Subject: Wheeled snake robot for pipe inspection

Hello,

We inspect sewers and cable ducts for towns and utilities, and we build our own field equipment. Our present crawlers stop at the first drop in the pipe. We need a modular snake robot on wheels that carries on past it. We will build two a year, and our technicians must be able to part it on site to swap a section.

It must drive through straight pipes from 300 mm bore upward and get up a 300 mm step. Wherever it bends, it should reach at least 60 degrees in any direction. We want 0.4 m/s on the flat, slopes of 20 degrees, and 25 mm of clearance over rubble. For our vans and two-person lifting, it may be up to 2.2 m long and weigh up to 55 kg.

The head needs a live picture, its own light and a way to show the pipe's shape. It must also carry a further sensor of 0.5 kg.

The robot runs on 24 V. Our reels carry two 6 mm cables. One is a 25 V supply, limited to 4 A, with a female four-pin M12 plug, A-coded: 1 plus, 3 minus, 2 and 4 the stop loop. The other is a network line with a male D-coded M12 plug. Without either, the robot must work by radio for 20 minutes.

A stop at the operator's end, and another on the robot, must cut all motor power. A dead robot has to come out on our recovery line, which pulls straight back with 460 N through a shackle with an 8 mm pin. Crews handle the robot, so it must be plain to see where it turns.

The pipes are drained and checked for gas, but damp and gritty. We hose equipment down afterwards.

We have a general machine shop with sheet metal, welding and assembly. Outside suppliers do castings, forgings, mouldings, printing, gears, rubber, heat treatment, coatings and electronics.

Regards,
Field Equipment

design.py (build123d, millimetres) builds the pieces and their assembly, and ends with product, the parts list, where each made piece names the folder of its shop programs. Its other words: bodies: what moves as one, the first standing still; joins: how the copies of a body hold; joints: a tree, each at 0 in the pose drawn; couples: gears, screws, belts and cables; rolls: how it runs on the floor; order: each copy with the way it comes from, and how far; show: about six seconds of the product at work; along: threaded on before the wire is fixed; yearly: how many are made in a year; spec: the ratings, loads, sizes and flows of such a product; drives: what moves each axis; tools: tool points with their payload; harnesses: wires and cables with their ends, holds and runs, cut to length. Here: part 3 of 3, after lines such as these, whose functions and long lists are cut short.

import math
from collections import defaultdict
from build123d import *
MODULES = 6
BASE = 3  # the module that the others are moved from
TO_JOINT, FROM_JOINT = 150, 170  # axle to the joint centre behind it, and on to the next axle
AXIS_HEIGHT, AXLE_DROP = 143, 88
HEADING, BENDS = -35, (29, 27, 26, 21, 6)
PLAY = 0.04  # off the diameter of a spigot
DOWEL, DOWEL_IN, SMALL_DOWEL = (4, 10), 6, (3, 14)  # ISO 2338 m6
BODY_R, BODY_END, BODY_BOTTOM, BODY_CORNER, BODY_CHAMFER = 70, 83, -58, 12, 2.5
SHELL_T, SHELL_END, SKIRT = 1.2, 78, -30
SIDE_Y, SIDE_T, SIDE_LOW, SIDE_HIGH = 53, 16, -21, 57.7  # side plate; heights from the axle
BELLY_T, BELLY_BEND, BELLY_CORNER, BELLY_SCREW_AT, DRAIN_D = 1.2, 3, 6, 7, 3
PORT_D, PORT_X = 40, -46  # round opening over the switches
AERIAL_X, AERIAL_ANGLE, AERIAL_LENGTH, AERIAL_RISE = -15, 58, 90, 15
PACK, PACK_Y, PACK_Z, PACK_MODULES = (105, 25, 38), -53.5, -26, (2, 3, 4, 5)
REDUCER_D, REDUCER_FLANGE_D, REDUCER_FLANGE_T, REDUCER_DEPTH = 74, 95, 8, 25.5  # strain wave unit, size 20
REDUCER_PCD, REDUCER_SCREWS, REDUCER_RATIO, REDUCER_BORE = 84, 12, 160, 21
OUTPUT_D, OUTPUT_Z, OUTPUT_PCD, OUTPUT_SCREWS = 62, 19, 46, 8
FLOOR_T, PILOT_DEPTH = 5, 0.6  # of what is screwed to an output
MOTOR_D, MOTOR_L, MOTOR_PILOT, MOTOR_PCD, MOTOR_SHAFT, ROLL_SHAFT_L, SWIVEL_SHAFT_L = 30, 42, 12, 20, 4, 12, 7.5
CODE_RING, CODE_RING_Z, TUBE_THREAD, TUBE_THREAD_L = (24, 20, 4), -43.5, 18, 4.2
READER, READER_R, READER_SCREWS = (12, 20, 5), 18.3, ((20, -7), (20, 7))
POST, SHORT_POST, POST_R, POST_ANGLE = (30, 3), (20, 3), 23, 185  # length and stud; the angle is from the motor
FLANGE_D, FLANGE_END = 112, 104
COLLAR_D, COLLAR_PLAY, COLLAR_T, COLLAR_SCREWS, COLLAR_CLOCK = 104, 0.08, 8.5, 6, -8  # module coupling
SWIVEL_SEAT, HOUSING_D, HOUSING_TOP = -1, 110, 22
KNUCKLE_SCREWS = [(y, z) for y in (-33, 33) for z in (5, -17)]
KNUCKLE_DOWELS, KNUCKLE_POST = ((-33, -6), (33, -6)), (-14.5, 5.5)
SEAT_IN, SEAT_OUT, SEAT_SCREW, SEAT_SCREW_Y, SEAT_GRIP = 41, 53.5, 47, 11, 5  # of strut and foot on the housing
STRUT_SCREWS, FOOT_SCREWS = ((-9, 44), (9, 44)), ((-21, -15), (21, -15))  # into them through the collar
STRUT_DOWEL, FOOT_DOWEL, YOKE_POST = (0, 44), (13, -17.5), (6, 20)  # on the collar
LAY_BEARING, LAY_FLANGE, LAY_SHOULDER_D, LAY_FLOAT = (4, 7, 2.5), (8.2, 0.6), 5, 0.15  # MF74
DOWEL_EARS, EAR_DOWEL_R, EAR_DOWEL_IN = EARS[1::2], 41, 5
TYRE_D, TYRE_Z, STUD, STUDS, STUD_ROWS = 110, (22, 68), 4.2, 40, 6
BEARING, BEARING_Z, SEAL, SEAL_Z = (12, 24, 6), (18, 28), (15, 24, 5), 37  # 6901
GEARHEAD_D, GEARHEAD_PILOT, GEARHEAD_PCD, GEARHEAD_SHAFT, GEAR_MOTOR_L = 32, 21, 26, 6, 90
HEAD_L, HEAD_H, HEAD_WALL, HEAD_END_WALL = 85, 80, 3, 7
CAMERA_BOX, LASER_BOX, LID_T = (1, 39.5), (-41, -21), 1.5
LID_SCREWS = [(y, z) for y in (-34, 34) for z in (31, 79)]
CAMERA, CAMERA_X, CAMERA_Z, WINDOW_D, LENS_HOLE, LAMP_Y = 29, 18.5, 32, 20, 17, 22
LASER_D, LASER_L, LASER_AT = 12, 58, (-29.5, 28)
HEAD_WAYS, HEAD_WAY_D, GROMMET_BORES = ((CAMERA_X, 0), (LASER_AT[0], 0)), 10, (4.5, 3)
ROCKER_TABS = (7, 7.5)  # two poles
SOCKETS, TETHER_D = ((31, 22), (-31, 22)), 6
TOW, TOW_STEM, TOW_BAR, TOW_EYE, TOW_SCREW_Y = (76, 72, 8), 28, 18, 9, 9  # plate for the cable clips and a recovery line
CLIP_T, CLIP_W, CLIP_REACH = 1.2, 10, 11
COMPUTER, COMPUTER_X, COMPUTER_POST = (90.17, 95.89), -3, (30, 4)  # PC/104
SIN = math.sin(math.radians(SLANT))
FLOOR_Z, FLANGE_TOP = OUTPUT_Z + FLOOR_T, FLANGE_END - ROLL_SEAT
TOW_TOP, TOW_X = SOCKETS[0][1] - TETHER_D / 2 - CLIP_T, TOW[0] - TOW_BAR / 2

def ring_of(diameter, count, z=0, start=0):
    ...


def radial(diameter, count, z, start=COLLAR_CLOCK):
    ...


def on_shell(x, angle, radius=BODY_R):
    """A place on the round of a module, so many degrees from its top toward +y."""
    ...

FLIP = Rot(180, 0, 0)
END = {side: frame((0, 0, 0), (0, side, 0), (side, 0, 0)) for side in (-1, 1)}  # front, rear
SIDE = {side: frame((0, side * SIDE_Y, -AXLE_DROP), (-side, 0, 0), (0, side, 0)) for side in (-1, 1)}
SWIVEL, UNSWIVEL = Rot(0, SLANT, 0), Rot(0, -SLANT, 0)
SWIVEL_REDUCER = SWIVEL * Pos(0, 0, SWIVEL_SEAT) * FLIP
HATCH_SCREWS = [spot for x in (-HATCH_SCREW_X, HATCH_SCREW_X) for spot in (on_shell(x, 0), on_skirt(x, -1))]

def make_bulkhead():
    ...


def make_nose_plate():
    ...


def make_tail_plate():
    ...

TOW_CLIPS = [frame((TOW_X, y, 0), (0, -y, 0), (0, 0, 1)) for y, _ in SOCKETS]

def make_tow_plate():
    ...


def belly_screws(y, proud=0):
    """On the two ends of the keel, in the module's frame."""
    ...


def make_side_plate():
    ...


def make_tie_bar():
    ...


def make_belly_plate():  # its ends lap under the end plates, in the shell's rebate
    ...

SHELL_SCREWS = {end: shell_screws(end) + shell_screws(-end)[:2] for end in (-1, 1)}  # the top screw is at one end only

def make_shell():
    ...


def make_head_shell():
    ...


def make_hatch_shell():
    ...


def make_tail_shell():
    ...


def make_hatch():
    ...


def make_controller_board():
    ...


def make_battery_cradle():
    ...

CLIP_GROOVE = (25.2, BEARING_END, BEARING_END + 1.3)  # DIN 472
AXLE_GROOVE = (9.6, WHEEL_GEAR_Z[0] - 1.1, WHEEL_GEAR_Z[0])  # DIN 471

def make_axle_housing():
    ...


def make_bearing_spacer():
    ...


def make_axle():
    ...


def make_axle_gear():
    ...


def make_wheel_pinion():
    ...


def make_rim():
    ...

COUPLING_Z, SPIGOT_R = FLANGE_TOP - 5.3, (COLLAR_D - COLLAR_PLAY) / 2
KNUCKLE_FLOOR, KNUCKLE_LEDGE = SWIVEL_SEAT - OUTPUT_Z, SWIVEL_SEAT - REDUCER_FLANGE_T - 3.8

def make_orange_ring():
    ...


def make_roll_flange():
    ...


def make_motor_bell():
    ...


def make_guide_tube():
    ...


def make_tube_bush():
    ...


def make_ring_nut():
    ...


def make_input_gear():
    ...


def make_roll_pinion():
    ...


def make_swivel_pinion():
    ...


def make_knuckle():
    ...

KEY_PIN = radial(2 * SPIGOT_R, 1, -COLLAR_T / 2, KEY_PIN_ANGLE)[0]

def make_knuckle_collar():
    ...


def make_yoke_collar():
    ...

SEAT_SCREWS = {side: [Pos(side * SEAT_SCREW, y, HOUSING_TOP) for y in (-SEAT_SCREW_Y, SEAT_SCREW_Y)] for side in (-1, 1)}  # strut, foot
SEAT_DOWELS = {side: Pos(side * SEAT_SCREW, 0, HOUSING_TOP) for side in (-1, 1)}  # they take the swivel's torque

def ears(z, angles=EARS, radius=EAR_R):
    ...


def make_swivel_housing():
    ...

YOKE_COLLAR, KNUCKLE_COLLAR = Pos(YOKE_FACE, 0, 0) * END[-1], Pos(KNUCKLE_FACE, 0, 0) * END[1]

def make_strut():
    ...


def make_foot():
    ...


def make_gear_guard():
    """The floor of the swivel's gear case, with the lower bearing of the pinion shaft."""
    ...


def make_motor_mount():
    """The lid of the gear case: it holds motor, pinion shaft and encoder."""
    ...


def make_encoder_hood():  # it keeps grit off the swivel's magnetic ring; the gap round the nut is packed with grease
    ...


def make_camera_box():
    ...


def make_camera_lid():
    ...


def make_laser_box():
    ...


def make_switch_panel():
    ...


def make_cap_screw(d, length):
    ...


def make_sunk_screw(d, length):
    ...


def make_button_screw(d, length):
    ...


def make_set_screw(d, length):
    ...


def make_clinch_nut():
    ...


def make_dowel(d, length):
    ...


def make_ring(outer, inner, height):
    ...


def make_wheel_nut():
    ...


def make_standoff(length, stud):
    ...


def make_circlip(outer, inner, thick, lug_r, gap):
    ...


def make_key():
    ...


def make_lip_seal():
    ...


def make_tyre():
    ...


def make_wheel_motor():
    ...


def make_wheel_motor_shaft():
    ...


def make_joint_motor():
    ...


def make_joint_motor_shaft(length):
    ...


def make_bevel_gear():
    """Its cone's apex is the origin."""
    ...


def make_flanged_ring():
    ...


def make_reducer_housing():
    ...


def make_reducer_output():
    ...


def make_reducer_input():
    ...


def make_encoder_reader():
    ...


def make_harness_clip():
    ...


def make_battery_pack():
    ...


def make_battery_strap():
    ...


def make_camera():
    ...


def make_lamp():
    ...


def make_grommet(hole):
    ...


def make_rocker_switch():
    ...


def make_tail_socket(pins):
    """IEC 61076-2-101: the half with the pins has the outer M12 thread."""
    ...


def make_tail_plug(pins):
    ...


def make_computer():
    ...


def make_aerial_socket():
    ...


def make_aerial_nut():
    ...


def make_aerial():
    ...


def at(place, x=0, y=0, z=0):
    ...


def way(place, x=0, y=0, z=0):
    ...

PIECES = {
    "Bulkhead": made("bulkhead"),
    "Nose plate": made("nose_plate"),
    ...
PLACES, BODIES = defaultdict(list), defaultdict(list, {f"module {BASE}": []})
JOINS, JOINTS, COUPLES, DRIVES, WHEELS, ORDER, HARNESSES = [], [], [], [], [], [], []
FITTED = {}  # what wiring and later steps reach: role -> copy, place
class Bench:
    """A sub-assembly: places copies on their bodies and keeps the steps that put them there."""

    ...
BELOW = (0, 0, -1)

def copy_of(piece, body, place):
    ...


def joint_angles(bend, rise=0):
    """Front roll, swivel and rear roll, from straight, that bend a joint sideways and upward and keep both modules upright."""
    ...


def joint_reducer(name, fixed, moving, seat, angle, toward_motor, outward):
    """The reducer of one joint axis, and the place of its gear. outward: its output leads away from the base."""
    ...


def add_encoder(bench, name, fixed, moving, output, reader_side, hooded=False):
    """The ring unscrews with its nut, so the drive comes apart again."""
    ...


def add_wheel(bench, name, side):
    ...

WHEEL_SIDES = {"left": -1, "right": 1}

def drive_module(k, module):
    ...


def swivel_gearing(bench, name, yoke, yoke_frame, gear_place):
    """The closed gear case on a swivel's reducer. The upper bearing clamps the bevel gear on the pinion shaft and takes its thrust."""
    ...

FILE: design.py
def joint_module(k, knuckle_frame, yoke_frame):
    name, knuckle, yoke = f"swivel {k}", f"knuckle {k}", f"yoke {k}"
    seat, output, swivel = yoke_frame * SWIVEL_REDUCER, knuckle_frame * SWIVEL_REDUCER, yoke_frame * SWIVEL
    yoke_face, knuckle_face = yoke_frame * YOKE_COLLAR, knuckle_frame * KNUCKLE_COLLAR
    reducer, gear_place = joint_reducer(name, yoke, knuckle, seat, ANGLES[k][1], -90, k < BASE)
    bowl, bench = Bench(f"{name} knuckle"), Bench(f"joint {k}")
    ball = bowl.put("Knuckle", knuckle, knuckle_frame * SWIVEL)
    tube = bowl.put("Guide tube", knuckle, output, travel=100)
    bowl.press_dowels(ball, knuckle, *[knuckle_face * Pos(spot) * FLIP for spot in KNUCKLE_DOWELS])
    post = knuckle_frame * SWIVEL * Pos(*KNUCKLE_POST, KNUCKLE_FLOOR - FLOOR_T) * FLIP
    FITTED[f"{knuckle} post"] = bowl.put("Short tie post", knuckle, post), post
    housing = bench.put("Swivel housing", yoke, swivel)
    ring = bench.put("Orange ring", yoke, swivel * Pos(0, 0, SWIVEL_SEAT), side=BELOW, travel=12)
    JOINS.extend([[ring, housing, "press"], [tube, ball, "press"]])
    bench.press_dowels(housing, yoke, *[swivel * spot for spot in SEAT_DOWELS.values()])
    bench.press_dowels(housing, yoke, *[swivel * spot for spot in ears(HOUSING_TOP, DOWEL_EARS, EAR_DOWEL_R)], piece="Small dowel", depth=EAR_DOWEL_IN)
    bench.fit(reducer, seat)
    bench.put("Cap screw M3x16", yoke, *[seat * spot for spot in ring_of(REDUCER_PCD, REDUCER_SCREWS, REDUCER_FLANGE_T)])
    swivel_gearing(bench, name, yoke, yoke_frame, gear_place)
    bench.fit(bowl, output, travel=70)
    bench.put("Sunk screw M4x10", knuckle, *[output * spot for spot in ring_of(OUTPUT_PCD, OUTPUT_SCREWS, FLOOR_Z)], travel=45)
    add_encoder(bench, name, yoke, knuckle, output, seat * Rot(0, 0, 90), hooded=True)
    for piece, dowel in (("Strut", STRUT_DOWEL), ("Foot", FOOT_DOWEL)):
        arm = Bench(f"{name} {piece.lower()}")
        arm.press_dowels(arm.put(piece, yoke, yoke_frame), yoke, yoke_face * Pos(dowel) * FLIP)
        bench.fit(arm, swivel, travel=15)
    bench.put("Cap screw M4x12", yoke, *[swivel * spot * Pos(0, 0, SEAT_GRIP) for spot in SEAT_SCREWS[-1] + SEAT_SCREWS[1]])
    collars = []
    for piece, body, face, screws in (("Yoke collar", yoke, yoke_face, STRUT_SCREWS + FOOT_SCREWS), ("Knuckle collar", knuckle, knuckle_face, KNUCKLE_SCREWS)):
        spigot = Bench(f"{body} collar")
        spigot.press_dowels(spigot.put(piece, body, face), body, face * KEY_PIN)
        if body == yoke:
            post = face * Pos(YOKE_POST) * Rot(0, 0, 90)
            FITTED[f"{yoke} post"] = spigot.put("Short tie post", yoke, post), post
        bench.fit(spigot, face, BELOW, 25)
        bench.put("Cap screw M5x16", body, *[face * Pos(x, y, -COLLAR_T) * FLIP for x, y in screws])
        collars.append([face * spot for spot in radial(FLANGE_D, COLLAR_SCREWS, COUPLING_Z - FLANGE_TOP)])
    return bench, *collars


def close_module(bench, k, module):
    """Pack, belly plate, shell and wheels, once the wiring is in."""
    body = f"module {k}"
    if k in PACK_MODULES:
        place = module * Pos(0, PACK_Y, PACK_Z)
        pack, strap = bench.put("Battery pack", body, place, side=(0, -1, 0), travel=40), copy_of("Battery strap", body, place)
        bench.steps.append({"put": [strap], "in_place": "threaded"})
        JOINS.extend([strap, held, "tie"] for held in (pack, FITTED[f"cradle {k}"][0]))  # drawn tight round both and closed by its hooks
        FITTED[f"pack {k}"] = pack, place
    bench.put("Belly plate", body, module, side=BELOW, travel=60)
    for pair in zip(*[belly_screws(side * (SIDE_Y + SIDE_T / 2), BELLY_T) for side in (-1, 1)]):
        bench.put("Button screw M3x6", body, *[module * spot for spot in pair], travel=10)
    piece = {1: "Head shell", 4: "Hatch shell", MODULES: "Tail shell"}.get(k, "Shell")
    if k == MODULES:
        cover, foot = Bench("tail shell"), module * on_shell(AERIAL_X, AERIAL_ANGLE)
        cover.put(piece, body, module)
        FITTED["aerial"] = cover.put("Aerial socket", body, foot, side=BELOW, travel=12), foot
        cover.put("Aerial nut", body, foot)
        bench.fit(cover, module, travel=105)
        bench.put("Aerial", body, foot * Rot(0, 0, -AERIAL_RISE))
        for role, spot in zip(("supply", "network"), TOW_CLIPS):
            place, clip = FITTED[f"{role} socket"][1], module * Pos(BODY_END, 0, TOW_TOP) * spot
            FITTED[f"{role} plug"] = bench.put_along(f"{role.title()} plug", body, place, (0, 0, 10), (0, 25, 0)), place
            FITTED[f"{role} clip"] = bench.put("Harness clip", body, clip), clip
            bench.put("Button screw M4x10", body, clip * Pos(CLIP_REACH, 0, 2 * CLIP_T))
    elif piece == "Hatch shell":
        cover = Bench("hatch shell")
        sheet = cover.put(piece, body, module)
        JOINS.extend([cover.put("Clinch nut", body, module * spot * Pos(0, 0, -SHELL_T - 0.04) * FLIP, travel=4), sheet, "press"] for spot in HATCH_SCREWS)
        bench.fit(cover, module, travel=105)
    else:
        bench.put(piece, body, module, travel=105)
    spots = SHELL_SCREWS[1 if k == 1 else -1]
    for same_way in (spots[0::3], spots[1::3], spots[2:3]):
        bench.put("Button screw M3x6", body, *[module * spot for spot in same_way], travel=10)
    if piece == "Hatch shell":
        bench.put("Hatch", body, module, side=(0, -SIN, SIN), travel=60)
        bench.put_each("Button screw M3x6", body, [module * spot * Pos(0, 0, SHELL_T) for spot in HATCH_SCREWS])
    if k == 1:
        lid = module * END[-1] * Pos(CAMERA_BOX[1], 0, BODY_END) * END[1]
        bench.put("Camera lid", body, lid)
        bench.put("Lid screw", body, *[lid * Pos(y, z, LID_T) for y, z in LID_SCREWS])
    for label, side in WHEEL_SIDES.items():
        add_wheel(bench, f"{label} wheel {k}", module * SIDE[side])


ANGLES = {k: joint_angles(BENDS[k - 1]) for k in range(1, MODULES)}
MODULE_AT, KNUCKLE_AT, YOKE_AT = {1: Pos(0, 0, AXIS_HEIGHT) * Rot(0, 0, HEADING)}, {}, {}
for n, (front_roll, swivel_turn, rear_roll) in ANGLES.items():
    KNUCKLE_AT[n] = MODULE_AT[n] * Pos(TO_JOINT, 0, 0) * Rot(front_roll, 0, 0)
    YOKE_AT[n] = KNUCKLE_AT[n] * SWIVEL * Rot(0, 0, swivel_turn) * UNSWIVEL
    MODULE_AT[n + 1] = YOKE_AT[n] * Rot(rear_roll, 0, 0) * Pos(FROM_JOINT, 0, 0)

CHAIN = Bench("chain")
CHAIN.fit(drive_module(1, MODULE_AT[1]), MODULE_AT[1])
for n in range(1, MODULES):
    joint, yoke_screws, knuckle_screws = joint_module(n, KNUCKLE_AT[n], YOKE_AT[n])
    CHAIN.fit(joint, MODULE_AT[n], (1, 0, 0), 20)
    CHAIN.put_each("Sunk screw M4x12", f"knuckle {n}", knuckle_screws)
    CHAIN.fit(drive_module(n + 1, MODULE_AT[n + 1]), MODULE_AT[n + 1], (1, 0, 0), 20)
    CHAIN.put_each("Sunk screw M4x12", f"yoke {n}", yoke_screws)
for n in MODULE_AT:
    close_module(CHAIN, n, MODULE_AT[n])


# +24V  bus through all modules, with a 10 A fuse at each end of each joint. Four 6S packs lie on it in parallel, each behind a 15 A fuse:
#       they share the load, 51 A with every drive at its rating, and take the braking energy. The tether (a 25 V supply limited to 4 A,
#       5 A fuse and diode) charges them in place, to 4.1 V a cell. Most flows through joint 5: 7.2 A for the tail, which has no pack
# ON    one pole of the main switch pulls it low; else the packs' own switches are open, and the bus is dead
# VL    24 V, 1 A: the bus behind a 2 A fuse and the other pole; computer, camera, lamps, laser, and each board's 12, 5 and 3.3 V
# RUN   24 V, 0.01 A: from VL in the tail (ARM) through the operator's stop button on the tether, forward (LOOP), and through the stop
#       switch on the head. It holds each board's motor switch on and lets its bridges work. Off the tether, a bridge plug closes the loop
# VM    24 V, 9.6 A on each board, behind its motor switch: three DRV8312 (3 A, 5.8 A peak) for the joint motors, two DRV8870 (3 A) for
#       the wheels. Each has a shunt, and the controller holds motors and fuses to their rated heat. Without RUN, resistors lie across
#       VM and slow the motors of a raised module or a rolling robot; it has no holding brakes, so that it can be towed out of a pipe
# +5V   0.2 A on each board: Hall sensors ("motor" leads), wheel encoders ("wheel" leads) and joint encoders ("reader" leads)
# CAN   a twisted pair, with 120 ohms in the computer and, by a wire of the head's harness (TERM), on the first board
# VIDEO analogue and balanced, on a twisted pair with plugs of its own, from the camera to the computer

def motor_pins(n):
    return [f"U_{n}", f"V_{n}", f"W_{n}", "+5V", "GND", f"H1_{n}", f"H2_{n}", f"H3_{n}"]


def trunk_pins(plus):
    return [plus, "GND", "VL", "CANH", "ON", plus, "GND", "RUN", "CANL", "LOOP"]


PINS = {"trunk in": trunk_pins("FORE"), "trunk out": trunk_pins("AFT"), "switch": ["FEED", "VL", "TERM"],
        "inlet": ["VIN", "ARM", "GND", "LOOP"],  # as on the A-coded M12: 1 plus, 3 minus
        "pack": ["GND", "PACK"], "pack signals": ["ON", "GND", "NTC"], "video in": ["VIDEO+", "VIDEO-"], "video out": ["VIDEO+", "VIDEO-"],
        **{f"motor {n}": motor_pins(n) for n in (1, 2, 3)},  # 1: the swivel ahead; 2, 3: the roll at the module's rear and front end
        **{f"reader {n}": ["+5V", "GND", "CLOCK", f"DATA_{n}"] for n in (1, 2, 3)},
        **{f"wheel {s}": [f"M1_{s}", f"M2_{s}", "+5V", "GND", f"A_{s}", f"B_{s}"] for s in "LR"}}
SOCKET_AT = {"trunk in": ("trunk", -19, 14.5), "trunk out": ("trunk", 19, 14.5), "inlet": ("inlet", 7.5, 14.5),  # J1 onward, on the board
             "motor 1": ("motor", -13.5, 2), "motor 2": ("motor", 1, 2), "motor 3": ("motor", 17, 2),
             "reader 1": ("reader", -14, -8), "reader 2": ("reader", 14, -8), "reader 3": ("reader", 0, -8),
             "wheel L": ("wheel", 10, -15.5), "wheel R": ("wheel", -10, -15.5), "switch": ("switch", 23, -11.5),
             "pack": ("pack", -7.5, 13.5), "pack signals": ("pack signals", -22.5, 2.5), "video in": ("video", -0.8, 16.7), "video out": ("video", -0.8, 11.1)}
FINE, PAIR, TRIPLE, SOFT = "PTFE flex", "twisted pair PTFE flex", "twisted triple PTFE flex", "silicone"
SENSOR = [(28, PAIR, "red", 0.03), (28, PAIR, "black", 0.03), (28, PAIR, "yellow", 0.01), (28, PAIR, "green", 0.01)]  # each signal with a rail
BUS = [(20, FINE, "red", 3.6), (20, FINE, "black", 4)]
CORES = {  # AWG, kind, colour and amps, from pin 1 onward
    "trunk": [*BUS, (24, FINE, "orange", 1), (26, PAIR, "yellow", 0.05), (26, FINE, "white", 0.01),
              *BUS, (26, FINE, "violet", 0.01), (26, PAIR, "green", 0.05), (26, FINE, "blue", 0.01)],
    "inlet": [(20, FINE, "brown", 4), (24, FINE, "white", 0.01), (20, FINE, "blue", 4), (24, FINE, "black", 0.01)],
    "pack": [(16, SOFT, "black", 13), (16, SOFT, "red", 13)],
    "pack signals": [(26, SOFT, colour, 0.01) for colour in ("white", "black", "grey")],
    "motor": [*((24, TRIPLE, colour, 2.4) for colour in ("brown", "white", "blue")), (26, FINE, "red", 0.03), (26, FINE, "black", 0.03),
              *((26, FINE, colour, 0.01) for colour in ("yellow", "green", "grey"))],
    "reader": SENSOR,
    "video": [(26, PAIR, "white", 0.01), (26, PAIR, "grey", 0.01)],
    "wheel": [(24, FINE, "brown", 1.2), (24, FINE, "blue", 1.2), *SENSOR],
}
TIE = (0, 20, 9.5)  # where the trunk passes a module's front post; at the rear post it lies as far below the axis


def socket(k, role, **more):
    return {"board": FITTED[f"board {k}"][0], "ref": f"J{list(SOCKET_AT).index(role) + 1}", "keyed": "marker sleeve and length", **more}


def end_on(role, spot, out, row=(1, 0, 0), by="lead", **more):
    copy, place = FITTED[role]
    return {"on": copy, "by": by, "at": at(place, *spot), "out": way(place, *out), "row": way(place, *row), **more}


def motor_lead(role, angle):
    """The leads leave a joint motor sideways at its back, so many degrees round it."""
    x, y, _ = way(Rot(0, 0, angle), 1)
    return end_on(role, (x * MOTOR_D / 2, y * MOTOR_D / 2, 5 - MOTOR_L), (x, y, 0), (-y, x, 0), pitch=0.8)


def reader_lead(role):
    return end_on(role, (READER_R, 0, READER[2]), (0, 0, 1), (0, 1, 0), pitch=1)


def wires(role, first, second, skip=0):
    return [[net.replace("AFT", "AFT>FORE"), f"{first}.{pin + skip}", f"{second}.{pin}", f"AWG{size} {kind} {colour}", amps]
            for pin, (net, (size, kind, colour, amps)) in enumerate(zip(PINS[role], CORES[SOCKET_AT[role][0]]), 1)]


def led(place, *points):
    return [at(place, *point) for point in points]

def add_lead(name, k, role, end, length, *points):
    """A unit's own leads, to the board of its module."""
    HARNESSES.append({"name": name, "after": f"Controller board-{k}", "ends": {"unit": end, "board": socket(k, role)},
                      "runs": [{"via": ["unit", length, *led(MODULE_AT[k], *points), "board"], "cover": "twisted"}], "wires": wires(role, "unit", "board")})


def wire_module(k):
    for label, length, points in (("left", 88, [(18, 25, -50), (12, 26, -27)]), ("right", 118, [(-18, -22, -60), (-12, 10, -45), (-10, 28, -24)])):
        role = f"{label} wheel {k} motor"
        end = end_on(role, (0, GEARHEAD_D / 2 - 3, 4.5 - GEAR_MOTOR_L), (0, 1, 0), pitch=1)
        add_lead(role, k, f"wheel {label[0].upper()}", end, length, *points)
    if k < MODULES:
        motor, reader = f"front roll {k} motor", f"front roll {k} reader"
        add_lead(motor, k, "motor 2", motor_lead(motor, 180), 66, (-4, 5, 17), (0, 13, 5), (0, 24, -2))
        add_lead(reader, k, "reader 2", reader_lead(reader), 55, (12, 19, -3), (8, 27, -11), (13, 36, -13))
    if k > 1:
        motor, reader = f"rear roll {k - 1} motor", f"rear roll {k - 1} reader"
        add_lead(motor, k, "motor 3", motor_lead(motor, 180), 61, (14, 10, -16), (17, 24, -5))
        add_lead(reader, k, "reader 3", reader_lead(reader), 55, (-13, 19, -5), (-3, 29, -12))
    if k in PACK_MODULES:
        module = MODULE_AT[k]
        HARNESSES.append({
            "name": f"pack {k}", "after": f"Battery strap-{PACK_MODULES.index(k) + 1}",
            "ends": {"unit": end_on(f"pack {k}", (PACK[0] / 2 - 8, 7, PACK[2]), (0, 0, 1)), "power": socket(k, "pack"), "signals": socket(k, "pack signals")},
            "holds": {"fork": {"at": at(module, -3, 12, 35), "along": way(module, 0, SIN, -SIN)}},
            "runs": [{"via": ["unit", 105, *led(module, (34, -44, 32), (10, -25, 44), (-1, -2, 45)), "fork"], "cover": "braid"},
                     ["fork", 40, "power"], ["fork", 68, *led(module, (-16, 27, 22), (-24, 37, 4)), "signals"]],
            "wires": wires("pack", "unit", "power") + wires("pack signals", "unit", "signals", skip=2)})


def wire_joint(k):
    """The trunk runs through the three hollow reducers; the swivel's leads join it on the way to the module behind.

    It is tied on each of the four bodies, so each length takes one axis, and its wires lie loose in a braid, so each twists by itself.
    Its plugs pass the guide tubes one at a time, so the chain parts at any coupling with no wire cut.
    """
    ahead, knuckle, yoke, behind = MODULE_AT[k], KNUCKLE_AT[k] * SWIVEL, YOKE_AT[k], MODULE_AT[k + 1]
    later = {"after": f"@module {k + 1}"}

    def tie(post, place, spot, along):
        return {"tie": FITTED[f"{post} {k} post"][0], "at": at(place, *spot), "along": way(place, *along)}

    def braided(*via):
        return {"via": list(via), "cover": "braid"}

    HARNESSES.append({
        "name": f"joint {k}", "after": f"@joint {k}",
        "ends": {"ahead": socket(k, "trunk out"), "behind": socket(k + 1, "trunk in", **later),
                 "video ahead": socket(k, "video out"), "video behind": socket(k + 1, "video in", **later),
                 "motor": motor_lead(f"swivel {k} motor", 7), "motor plug": socket(k + 1, "motor 1", **later),
                 "reader": reader_lead(f"swivel {k} reader"), "reader plug": socket(k + 1, "reader 1", **later)},
        "holds": {"tie ahead": tie("front roll", ahead, (*TIE[:2], -TIE[2]), (0, -1, 0.2)), "knuckle": tie("knuckle", knuckle, (-15, 0, -38), (1, 0, 0)),
                  "yoke": tie("yoke", yoke, (61, 0, YOKE_POST[1]), BELOW), "tie behind": tie("rear roll", behind, TIE, (0, 1, 0.2)) | later},
        "runs": [["ahead", 45, "tie ahead"], ["video ahead", 44, "tie ahead"],
                 braided("tie ahead", 143, *led(ahead, (3, 7, -4), (17, 0, 0), (55, 0, 0), (88, 0, 0)), "knuckle"),
                 braided("knuckle", 140, *led(knuckle, (-4, 0, -34), (0, 0, -22), (0, 0, 10), (0, 0, 48)), *led(yoke, (50, 0, 38)), "yoke"),
                 ["motor", 55, *led(yoke, (70, 10, 14), (67, 8, 30), (63, 3, 32)), "yoke"],
                 ["reader", 56, *led(yoke, (41, -18, 39), (55, -9, 36)), "yoke"],
                 braided("yoke", 145, *led(yoke, (65, 0, 4), (78, 0, 0)), *led(behind, (-55, 0, 0), (-17, 0, 0), (-3, 7, 4)), "tie behind"),
                 ["tie behind", 36, "behind"], ["tie behind", 34, "motor plug"], ["tie behind", 50, *led(behind, (-7, 31, 3), (-12, 37, -9)), "reader plug"],
                 ["tie behind", 34, "video behind"]],
        "wires": [*wires("trunk out", "ahead", "behind"), *wires("video out", "video ahead", "video behind"),
                  *wires("motor 1", "motor", "motor plug"), *wires("reader 1", "reader", "reader plug")]})


def wire_head():
    """The leads of the two boxes are threaded through the nose plate, and plug into the harness of the switches."""
    module, head, last = MODULE_AT[1], FITTED["camera"][1], "Controller board-1"
    feed = [("VL", "AWG24 silicone orange", 0.13), ("GND", "AWG24 silicone black", 0.13)]
    pair = [(net, f"AWG{size} {kind} {colour}", amps) for net, (size, kind, colour, amps) in zip(PINS["video in"], CORES["video"])]
    leads = {"eye": [(f"{user}.{pin}", *core) for user, cores in (("camera", feed + pair), ("lamp 1", feed), ("lamp 2", feed))
                     for pin, core in enumerate(cores, 1)],
             "laser": [(f"laser.{pin}", *core) for pin, core in enumerate(feed, 1)]}
    source = {"VL": "plus.1", "GND": "minus.1", "VIDEO+": "video.1", "VIDEO-": "video.2"}

    def inline(box, side, mate):
        return {"by": f"JST SM {len(leads[box])}", "at": at(module, -48, {"eye": -CAMERA_X, "laser": 20}[box], -8), "out": way(module, side),
                "row": way(module, y=1), "mates": mate, "body": "module 1", "fitted_in_place": side < 0}

    def to_plug(box):
        return [[net, pin, f"plug.{k}", size, amps] for k, (pin, net, size, amps) in enumerate(leads[box], 1)]

    tabs = {f"{pole} {name}": end_on(f"{switch} switch", (x * ROCKER_TABS[0] / 2, y * ROCKER_TABS[1] / 2, -11), BELOW, (0, 1, 0), "spade 4.8")
            for pole, switch, y in (("main", "main", -1), ("on", "main", 1), ("stop", "stop", 1)) for name, x in (("in", -1), ("out", 1))}
    splices = {name: {"by": "splice", "at": at(module, 14, -36, z), "along": way(module, y=-1), "body": "module 1"} for name, z in (("plus", -8), ("minus", -20))}
    HARNESSES.extend([
        {"name": "eye", "after": last, "wires": to_plug("eye"),
         "ends": {"plug": inline("eye", -1, "head.eye"), "camera": end_on("camera", (CAMERA_X, 0, CAMERA_Z), BELOW),
                  **{lamp: end_on(lamp, (0, 0, -11), BELOW) for lamp in ("lamp 1", "lamp 2")}},
         "holds": {"fork": {"at": at(head, CAMERA_X, 0, 11), "along": way(head, z=1)}},
         "runs": [["plug", 38, *led(head, (CAMERA_X, 0, -6)), "fork"], ["fork", 22, "camera"],
                  *(["fork", 80, *led(head, (CAMERA_X, 0.9 * y, CAMERA_Z - 4)), f"lamp {k}"] for k, y in enumerate((-LAMP_Y, LAMP_Y), 1))]},
        {"name": "laser", "after": last, "wires": to_plug("laser"),
         "ends": {"plug": inline("laser", -1, "head.laser"), "laser": end_on("laser", (0, 0, 0), BELOW)},
         "runs": [["plug", 78, *led(head, (LASER_AT[0], 0, -6), (LASER_AT[0], 2, 8), (LASER_AT[0], 20, 15)), "laser"]]},
        {"name": "head", "after": last,
         "ends": {"board": socket(1, "trunk in"), "feed": socket(1, "switch"), "video": socket(1, "video in"),
                  **{box: inline(box, 1, f"{box}.plug") for box in leads}, **tabs, **splices},
         "holds": {"fork": {"at": at(module, -2, 0, -8), "along": way(module, -1)}, "switches": {"at": at(module, PORT_X - 4, 0, 20), "along": way(module, z=1)}},
         "runs": [["board", 70, *led(module, (-12, 20, 0), (4, 8, -6)), "fork"], ["feed", 63, *led(module, (19, 30, -13), (8, 5, -9)), "fork"],
                  ["video", 68, *led(module, (-2, 28, 12), (6, 8, -3)), "fork"], ["fork", 65, *led(module, (-34, 0, -2)), "switches"],
                  *(["fork", 44, splice] for splice in splices), *(["fork", 42, box] for box in leads), *(["switches", 20 if "main" in tab else 22, tab] for tab in tabs)],
         "wires": [["FEED", "feed.1", "main in.1", "AWG22 silicone red", 1], ["VL", "main out.1", "feed.2", "AWG22 silicone orange", 1],
                   ["ON", "board.5", "on in.1", "AWG22 silicone white", 0.01], ["GND", "on out.1", "board.7", "AWG22 silicone black", 0.01],
                   ["LOOP", "board.10", "stop in.1", "AWG22 silicone blue", 0.01], ["RUN", "stop out.1", "board.8", "AWG22 silicone violet", 0.01],
                   ["VL", "plus.1", "board.3", "AWG22 silicone orange", 0.2], ["GND", "minus.1", "board.2", "AWG22 silicone black", 0.2],
                   ["TERM>CANL", "feed.3", "board.9", "AWG26 silicone green", 0.02],
                   *([net, source[net], f"{box}.{k}", size, amps] for box in leads for k, (_, net, size, amps) in enumerate(leads[box], 1))]}])


def wire_tail():
    module, last = MODULE_AT[MODULES], f"Controller board-{MODULES}"
    add_lead("tether inlet", MODULES, "inlet", end_on("supply socket", (0, 0, -10), BELOW), 142, (61, 28, 35), (48, 20, 56), (25, 14, 47), (9, 18, 24))
    header = {role: end_on("computer", (COMPUTER_X + 28, y, -7.6), BELOW, (0, 1, 0), by)
              for role, y, by in (("video", -15, "JST PH 2"), ("bus", 0, "JST XH 4"), ("network", 26, "JST PH 4"))}
    bus = [[PINS["trunk out"][pin - 1], f"board.{pin}", f"computer.{k}", f"AWG{max(size, 24)} {kind} {colour}", min(amps, 0.35)]
           for k, pin in enumerate((3, 2, 4, 9), 1) for size, kind, colour, amps in [CORES["trunk"][pin - 1]]]
    pairs = [[net, f"socket.{pin}", f"computer.{pin}", f"AWG26 {PAIR} {colour}", 0.01]
             for pin, (net, colour) in enumerate((("TX+", "yellow"), ("RX+", "white"), ("TX-", "orange"), ("RX-", "blue")), 1)]
    HARNESSES.extend([
        {"name": "computer", "after": last, "ends": {"board": socket(MODULES, "trunk out"), "computer": header["bus"]}, "wires": bus,
         "runs": [{"via": ["board", 65, *led(module, (18, 18, 10), (25, 18, 2)), "computer"], "cover": "twisted"}]},
        {"name": "video", "after": last, "ends": {"board": socket(MODULES, "video out"), "computer": header["video"]},
         "wires": wires("video out", "board", "computer"), "runs": [{"via": ["board", 64, *led(module, (4, 38, 4), (20, 27, -13)), "computer"], "cover": "twisted"}]},
        {"name": "network", "after": last, "ends": {"socket": end_on("network socket", (0, 0, -10), BELOW), "computer": header["network"]}, "wires": pairs,
         "runs": [{"via": ["socket", 120, *led(module, (61, -26, 38), (48, -8, 56), (30, 12, 42), (28, 23, 28)), "computer"], "cover": "twisted"}]},
        {"name": "aerial", "after": last,
         "ends": {"aerial": end_on("aerial", (0, 0, -8), BELOW),
                  "computer": end_on("computer", (-25, 36, -1.6), BELOW, (0, 1, 0), "U.FL", exit=way(module, y=1))},
         "runs": [["computer", 115, *led(module, (38, -8, 38), (15, 14, 36), (-6, 30, 27)), "aerial"]],
         "cables": [{"kind": "coax", "d": 1.13, "from": "computer", "to": "aerial"}]}])
    floor = TETHER_D / 2 - AXIS_HEIGHT
    for role, kind, length, points in (("supply", "4x0.75 white PUR cable", 520, [(205, 33, -10), (275, 35, floor + 27), (350, 33, floor), (580, -10, floor)]),
                                       ("network", "white Cat6", 680, [(205, -32, -10), (270, -34, floor + 27), (340, -39, floor), (720, -154, floor)])):
        *along, end = led(module, *points)
        plug = {**end_on(f"{role} socket", (0, 0, 42), (0, 0, 1), by="M12 4"), "drawn": FITTED[f"{role} plug"][0]}
        back, (clip, clip_place) = list((Vector(along[-1]) - Vector(end)).normalized()), FITTED[f"{role} clip"]
        HARNESSES.append({"name": f"{role} tether", "ends": {"plug": plug, "away": {"by": "open", "at": end, "out": back, "body": f"module {MODULES}"}},
                          "holds": {"clip": {"by": clip, "at": at(clip_place, z=TETHER_D / 2 + CLIP_T), "along": way(module, 1)}},
                          "runs": [["plug", 25, "clip", length, *along, "away"]],
                          "cables": [{"kind": kind, "d": TETHER_D, "from": "plug", "to": "away", "amps": 4 if role == "supply" else 0.01}]})


for n in MODULE_AT:
    wire_module(n)
for n in ANGLES:
    wire_joint(n)
wire_head()
wire_tail()



def pose(travel, bends, rises=(0, 0)):
    turn = round(math.degrees(2 * travel / TYRE_D))
    move = {"roll": travel} | {f"{label} wheel {k}": -side * turn for k in MODULE_AT for label, side in WHEEL_SIDES.items() if k != BASE}
    for k, drawn in ANGLES.items():
        goals = joint_angles(bends[k - 1], rises[k - 1] if k < BASE else 0)
        move |= {f"{axis} {k}": round(goal - start, 2) for axis, goal, start in zip(("front roll", "swivel", "rear roll"), goals, drawn)}
    return move


SHOW = [
    {"move": pose(150, (12, 20, 22, 24, 16), (8, 0)), "seconds": 1.5},
    {"move": pose(300, (10, 14, 14, 16, 28), (20, 10)), "seconds": 1.5},
    {"move": pose(450, (8, 12, 8, 8, 16), (25, 35)), "seconds": 1.7},
    {"move": pose(450, (-20, 12, 8, 8, 16), (25, 35)), "seconds": 2},
]


def copies(piece, shape):
    return [Part(shape.wrapped.Moved(place.wrapped)) for place in PLACES[piece]]


if __name__ == "__main__":
    assembly = Compound(children=[
        *copies("Bulkhead", make_bulkhead()),  # Bulkhead
        *copies("Nose plate", make_nose_plate()),  # Nose plate
        *copies("Tail plate", make_tail_plate()),  # Tail plate
        *copies("Tow plate", make_tow_plate()),  # Tow plate
        *copies("Side plate", make_side_plate()),  # Side plate
        *copies("Tie bar", make_tie_bar()),  # Tie bar
        *copies("Belly plate", make_belly_plate()),  # Belly plate
        *copies("Shell", make_shell()),  # Shell
        *copies("Head shell", make_head_shell()),  # Head shell
        *copies("Hatch shell", make_hatch_shell()),  # Hatch shell
        *copies("Tail shell", make_tail_shell()),  # Tail shell
        *copies("Hatch", make_hatch()),  # Hatch
        *copies("Controller board", make_controller_board()),  # Controller board
        *copies("Battery cradle", make_battery_cradle()),  # Battery cradle
        *copies("Axle housing", make_axle_housing()),  # Axle housing
        *copies("Bearing spacer", make_bearing_spacer()),  # Bearing spacer
        *copies("Axle", make_axle()),  # Axle
        *copies("Axle gear", make_axle_gear()),  # Axle gear
        *copies("Wheel pinion", make_wheel_pinion()),  # Wheel pinion
        *copies("Rim", make_rim()),  # Rim
        *copies("Orange ring", make_orange_ring()),  # Orange ring
        *copies("Roll flange", make_roll_flange()),  # Roll flange
        *copies("Motor bell", make_motor_bell()),  # Motor bell
        *copies("Guide tube", make_guide_tube()),  # Guide tube
        *copies("Tube bush", make_tube_bush()),  # Tube bush
        *copies("Ring nut", make_ring_nut()),  # Ring nut
        *copies("Input gear", make_input_gear()),  # Input gear
        *copies("Roll pinion", make_roll_pinion()),  # Roll pinion
        *copies("Swivel pinion", make_swivel_pinion()),  # Swivel pinion
        *copies("Knuckle", make_knuckle()),  # Knuckle
        *copies("Knuckle collar", make_knuckle_collar()),  # Knuckle collar
        *copies("Yoke collar", make_yoke_collar()),  # Yoke collar
        *copies("Swivel housing", make_swivel_housing()),  # Swivel housing
        *copies("Strut", make_strut()),  # Strut
        *copies("Foot", make_foot()),  # Foot
        *copies("Motor mount", make_motor_mount()),  # Motor mount
        *copies("Gear guard", make_gear_guard()),  # Gear guard
        *copies("Encoder hood", make_encoder_hood()),  # Encoder hood
        *copies("Camera box", make_camera_box()),  # Camera box
        *copies("Camera lid", make_camera_lid()),  # Camera lid
        *copies("Laser box", make_laser_box()),  # Laser box
        *copies("Switch panel", make_switch_panel()),  # Switch panel
        *copies("Reducer housing", make_reducer_housing()),  # Reducer housing
        *copies("Reducer output", make_reducer_output()),  # Reducer output
        *copies("Reducer input", make_reducer_input()),  # Reducer input
        *copies("Joint motor", make_joint_motor()),  # Joint motor
        *copies("Joint motor shaft", make_joint_motor_shaft(ROLL_SHAFT_L)),  # Joint motor shaft
        *copies("Swivel motor", make_joint_motor()),  # Swivel motor
        *copies("Swivel motor shaft", make_joint_motor_shaft(SWIVEL_SHAFT_L)),  # Swivel motor shaft
        *copies("Bevel gear", make_bevel_gear()),  # Bevel gear
        *copies("Pinion bearing outer ring", make_flanged_ring()),  # Pinion bearing outer ring
        *copies("Pinion bearing inner ring", make_ring(5.2, LAY_BEARING[0], LAY_BEARING[2])),  # Pinion bearing inner ring
        *copies("Wheel motor", make_wheel_motor()),  # Wheel motor
        *copies("Wheel motor shaft", make_wheel_motor_shaft()),  # Wheel motor shaft
        *copies("Encoder ring", make_ring(*CODE_RING)),  # Encoder ring
        *copies("Encoder reader", make_encoder_reader()),  # Encoder reader
        *copies("Bearing outer ring", make_ring(BEARING[1], 16.2, BEARING[2])),  # Bearing outer ring
        *copies("Bearing inner ring", make_ring(15.8, BEARING[0], BEARING[2])),  # Bearing inner ring
        *copies("Lip seal", make_lip_seal()),  # Lip seal
        *copies("Bore circlip", make_circlip(CLIP_GROOVE[0], 20.6, 1.2, 9.2, 5.2)),  # Bore circlip
        *copies("Shaft circlip", make_circlip(12.8, AXLE_GROOVE[0], 1, 6, 2.4)),  # Shaft circlip
        *copies("Key", make_key()),  # Key
        *copies("Tyre", make_tyre()),  # Tyre
        *copies("Wheel nut", make_wheel_nut()),  # Wheel nut
        *copies("Tie post", make_standoff(*POST)),  # Tie post
        *copies("Short tie post", make_standoff(*SHORT_POST)),  # Short tie post
        *copies("Computer post", make_standoff(*COMPUTER_POST)),  # Computer post
        *copies("Harness clip", make_harness_clip()),  # Harness clip
        *copies("Grommet", make_grommet(GROMMET_BORES[0])),  # Grommet
        *copies("Laser grommet", make_grommet(GROMMET_BORES[1])),  # Laser grommet
        *copies("Battery pack", make_battery_pack()),  # Battery pack
        *copies("Battery strap", make_battery_strap()),  # Battery strap
        *copies("Camera", make_camera()),  # Camera
        *copies("Camera window", make_ring(WINDOW_D - 0.1, 0, 2)),  # Camera window
        *copies("Lamp", make_lamp()),  # Lamp
        *copies("Laser", make_ring(LASER_D - PLAY, 0, LASER_L)),  # Laser
        *copies("Rocker switch", make_rocker_switch()),  # Rocker switch
        *copies("Supply socket", make_tail_socket(pins=True)),  # Supply socket
        *copies("Network socket", make_tail_socket(pins=False)),  # Network socket
        *copies("Supply plug", make_tail_plug(pins=False)),  # Supply plug
        *copies("Network plug", make_tail_plug(pins=True)),  # Network plug
        *copies("Computer", make_computer()),  # Computer
        *copies("Aerial socket", make_aerial_socket()),  # Aerial socket
        *copies("Aerial nut", make_aerial_nut()),  # Aerial nut
        *copies("Aerial", make_aerial()),  # Aerial
        *copies("Clinch nut", make_clinch_nut()),  # Clinch nut
        *copies("Dowel", make_dowel(*DOWEL)),  # Dowel
        *copies("Small dowel", make_dowel(*SMALL_DOWEL)),  # Small dowel
        *copies("Lid screw", make_button_screw(3, 8)),  # Lid screw
        *copies("Cap screw M2x8", make_cap_screw(2, 8)),  # Cap screw M2x8
        *copies("Cap screw M2x10", make_cap_screw(2, 10)),  # Cap screw M2x10
        *copies("Cap screw M3x8", make_cap_screw(3, 8)),  # Cap screw M3x8
        *copies("Cap screw M3x16", make_cap_screw(3, 16)),  # Cap screw M3x16
        *copies("Cap screw M3x20", make_cap_screw(3, 20)),  # Cap screw M3x20
        *copies("Cap screw M4x12", make_cap_screw(4, 12)),  # Cap screw M4x12
        *copies("Cap screw M4x20", make_cap_screw(4, 20)),  # Cap screw M4x20
        *copies("Cap screw M5x16", make_cap_screw(5, 16)),  # Cap screw M5x16
        *copies("Sunk screw M3x6", make_sunk_screw(3, 6)),  # Sunk screw M3x6
        *copies("Sunk screw M3x8", make_sunk_screw(3, 8)),  # Sunk screw M3x8
        *copies("Sunk screw M4x10", make_sunk_screw(4, 10)),  # Sunk screw M4x10
        *copies("Sunk screw M4x12", make_sunk_screw(4, 12)),  # Sunk screw M4x12
        *copies("Button screw M3x6", make_button_screw(3, 6)),  # Button screw M3x6
        *copies("Button screw M4x10", make_button_screw(4, 10)),  # Button screw M4x10
        *copies("Set screw M3x4", make_set_screw(3, 4)),  # Set screw M3x4
    ])

product = {
    "name": "Modular snake inspection robot",
    "yearly": 2,
    "pieces": PIECES,
    "bodies": BODIES,
    "joins": JOINS,  # every screw in metal is also set with medium thread-locker, which is listed as no join
    "joints": JOINTS,
    "couples": COUPLES,
    "drives": DRIVES,
    "rolls": {"along": way(MODULE_AT[BASE], -1), "wheels": WHEELS[2 * BASE - 2:2 * BASE]},
    "tools": [{"on": "Camera box-1", "at": at(MODULE_AT[1], -BODY_END - HEAD_L), "payload_kg": 0.5}],  # an added sensor
    "harnesses": HARNESSES,
    "order": ORDER + CHAIN.steps,
    "show": SHOW,
    "spec": {"grams": 47000, "volts": 24,
             "loads": [{"on": "Tow plate-1", "newtons": 460, "way": way(MODULE_AT[MODULES], 1),
                        "at": at(MODULE_AT[MODULES], BODY_END + TOW_X + TOW_EYE / 6, 0, TOW_TOP - TOW[2] / 2)}]},
}
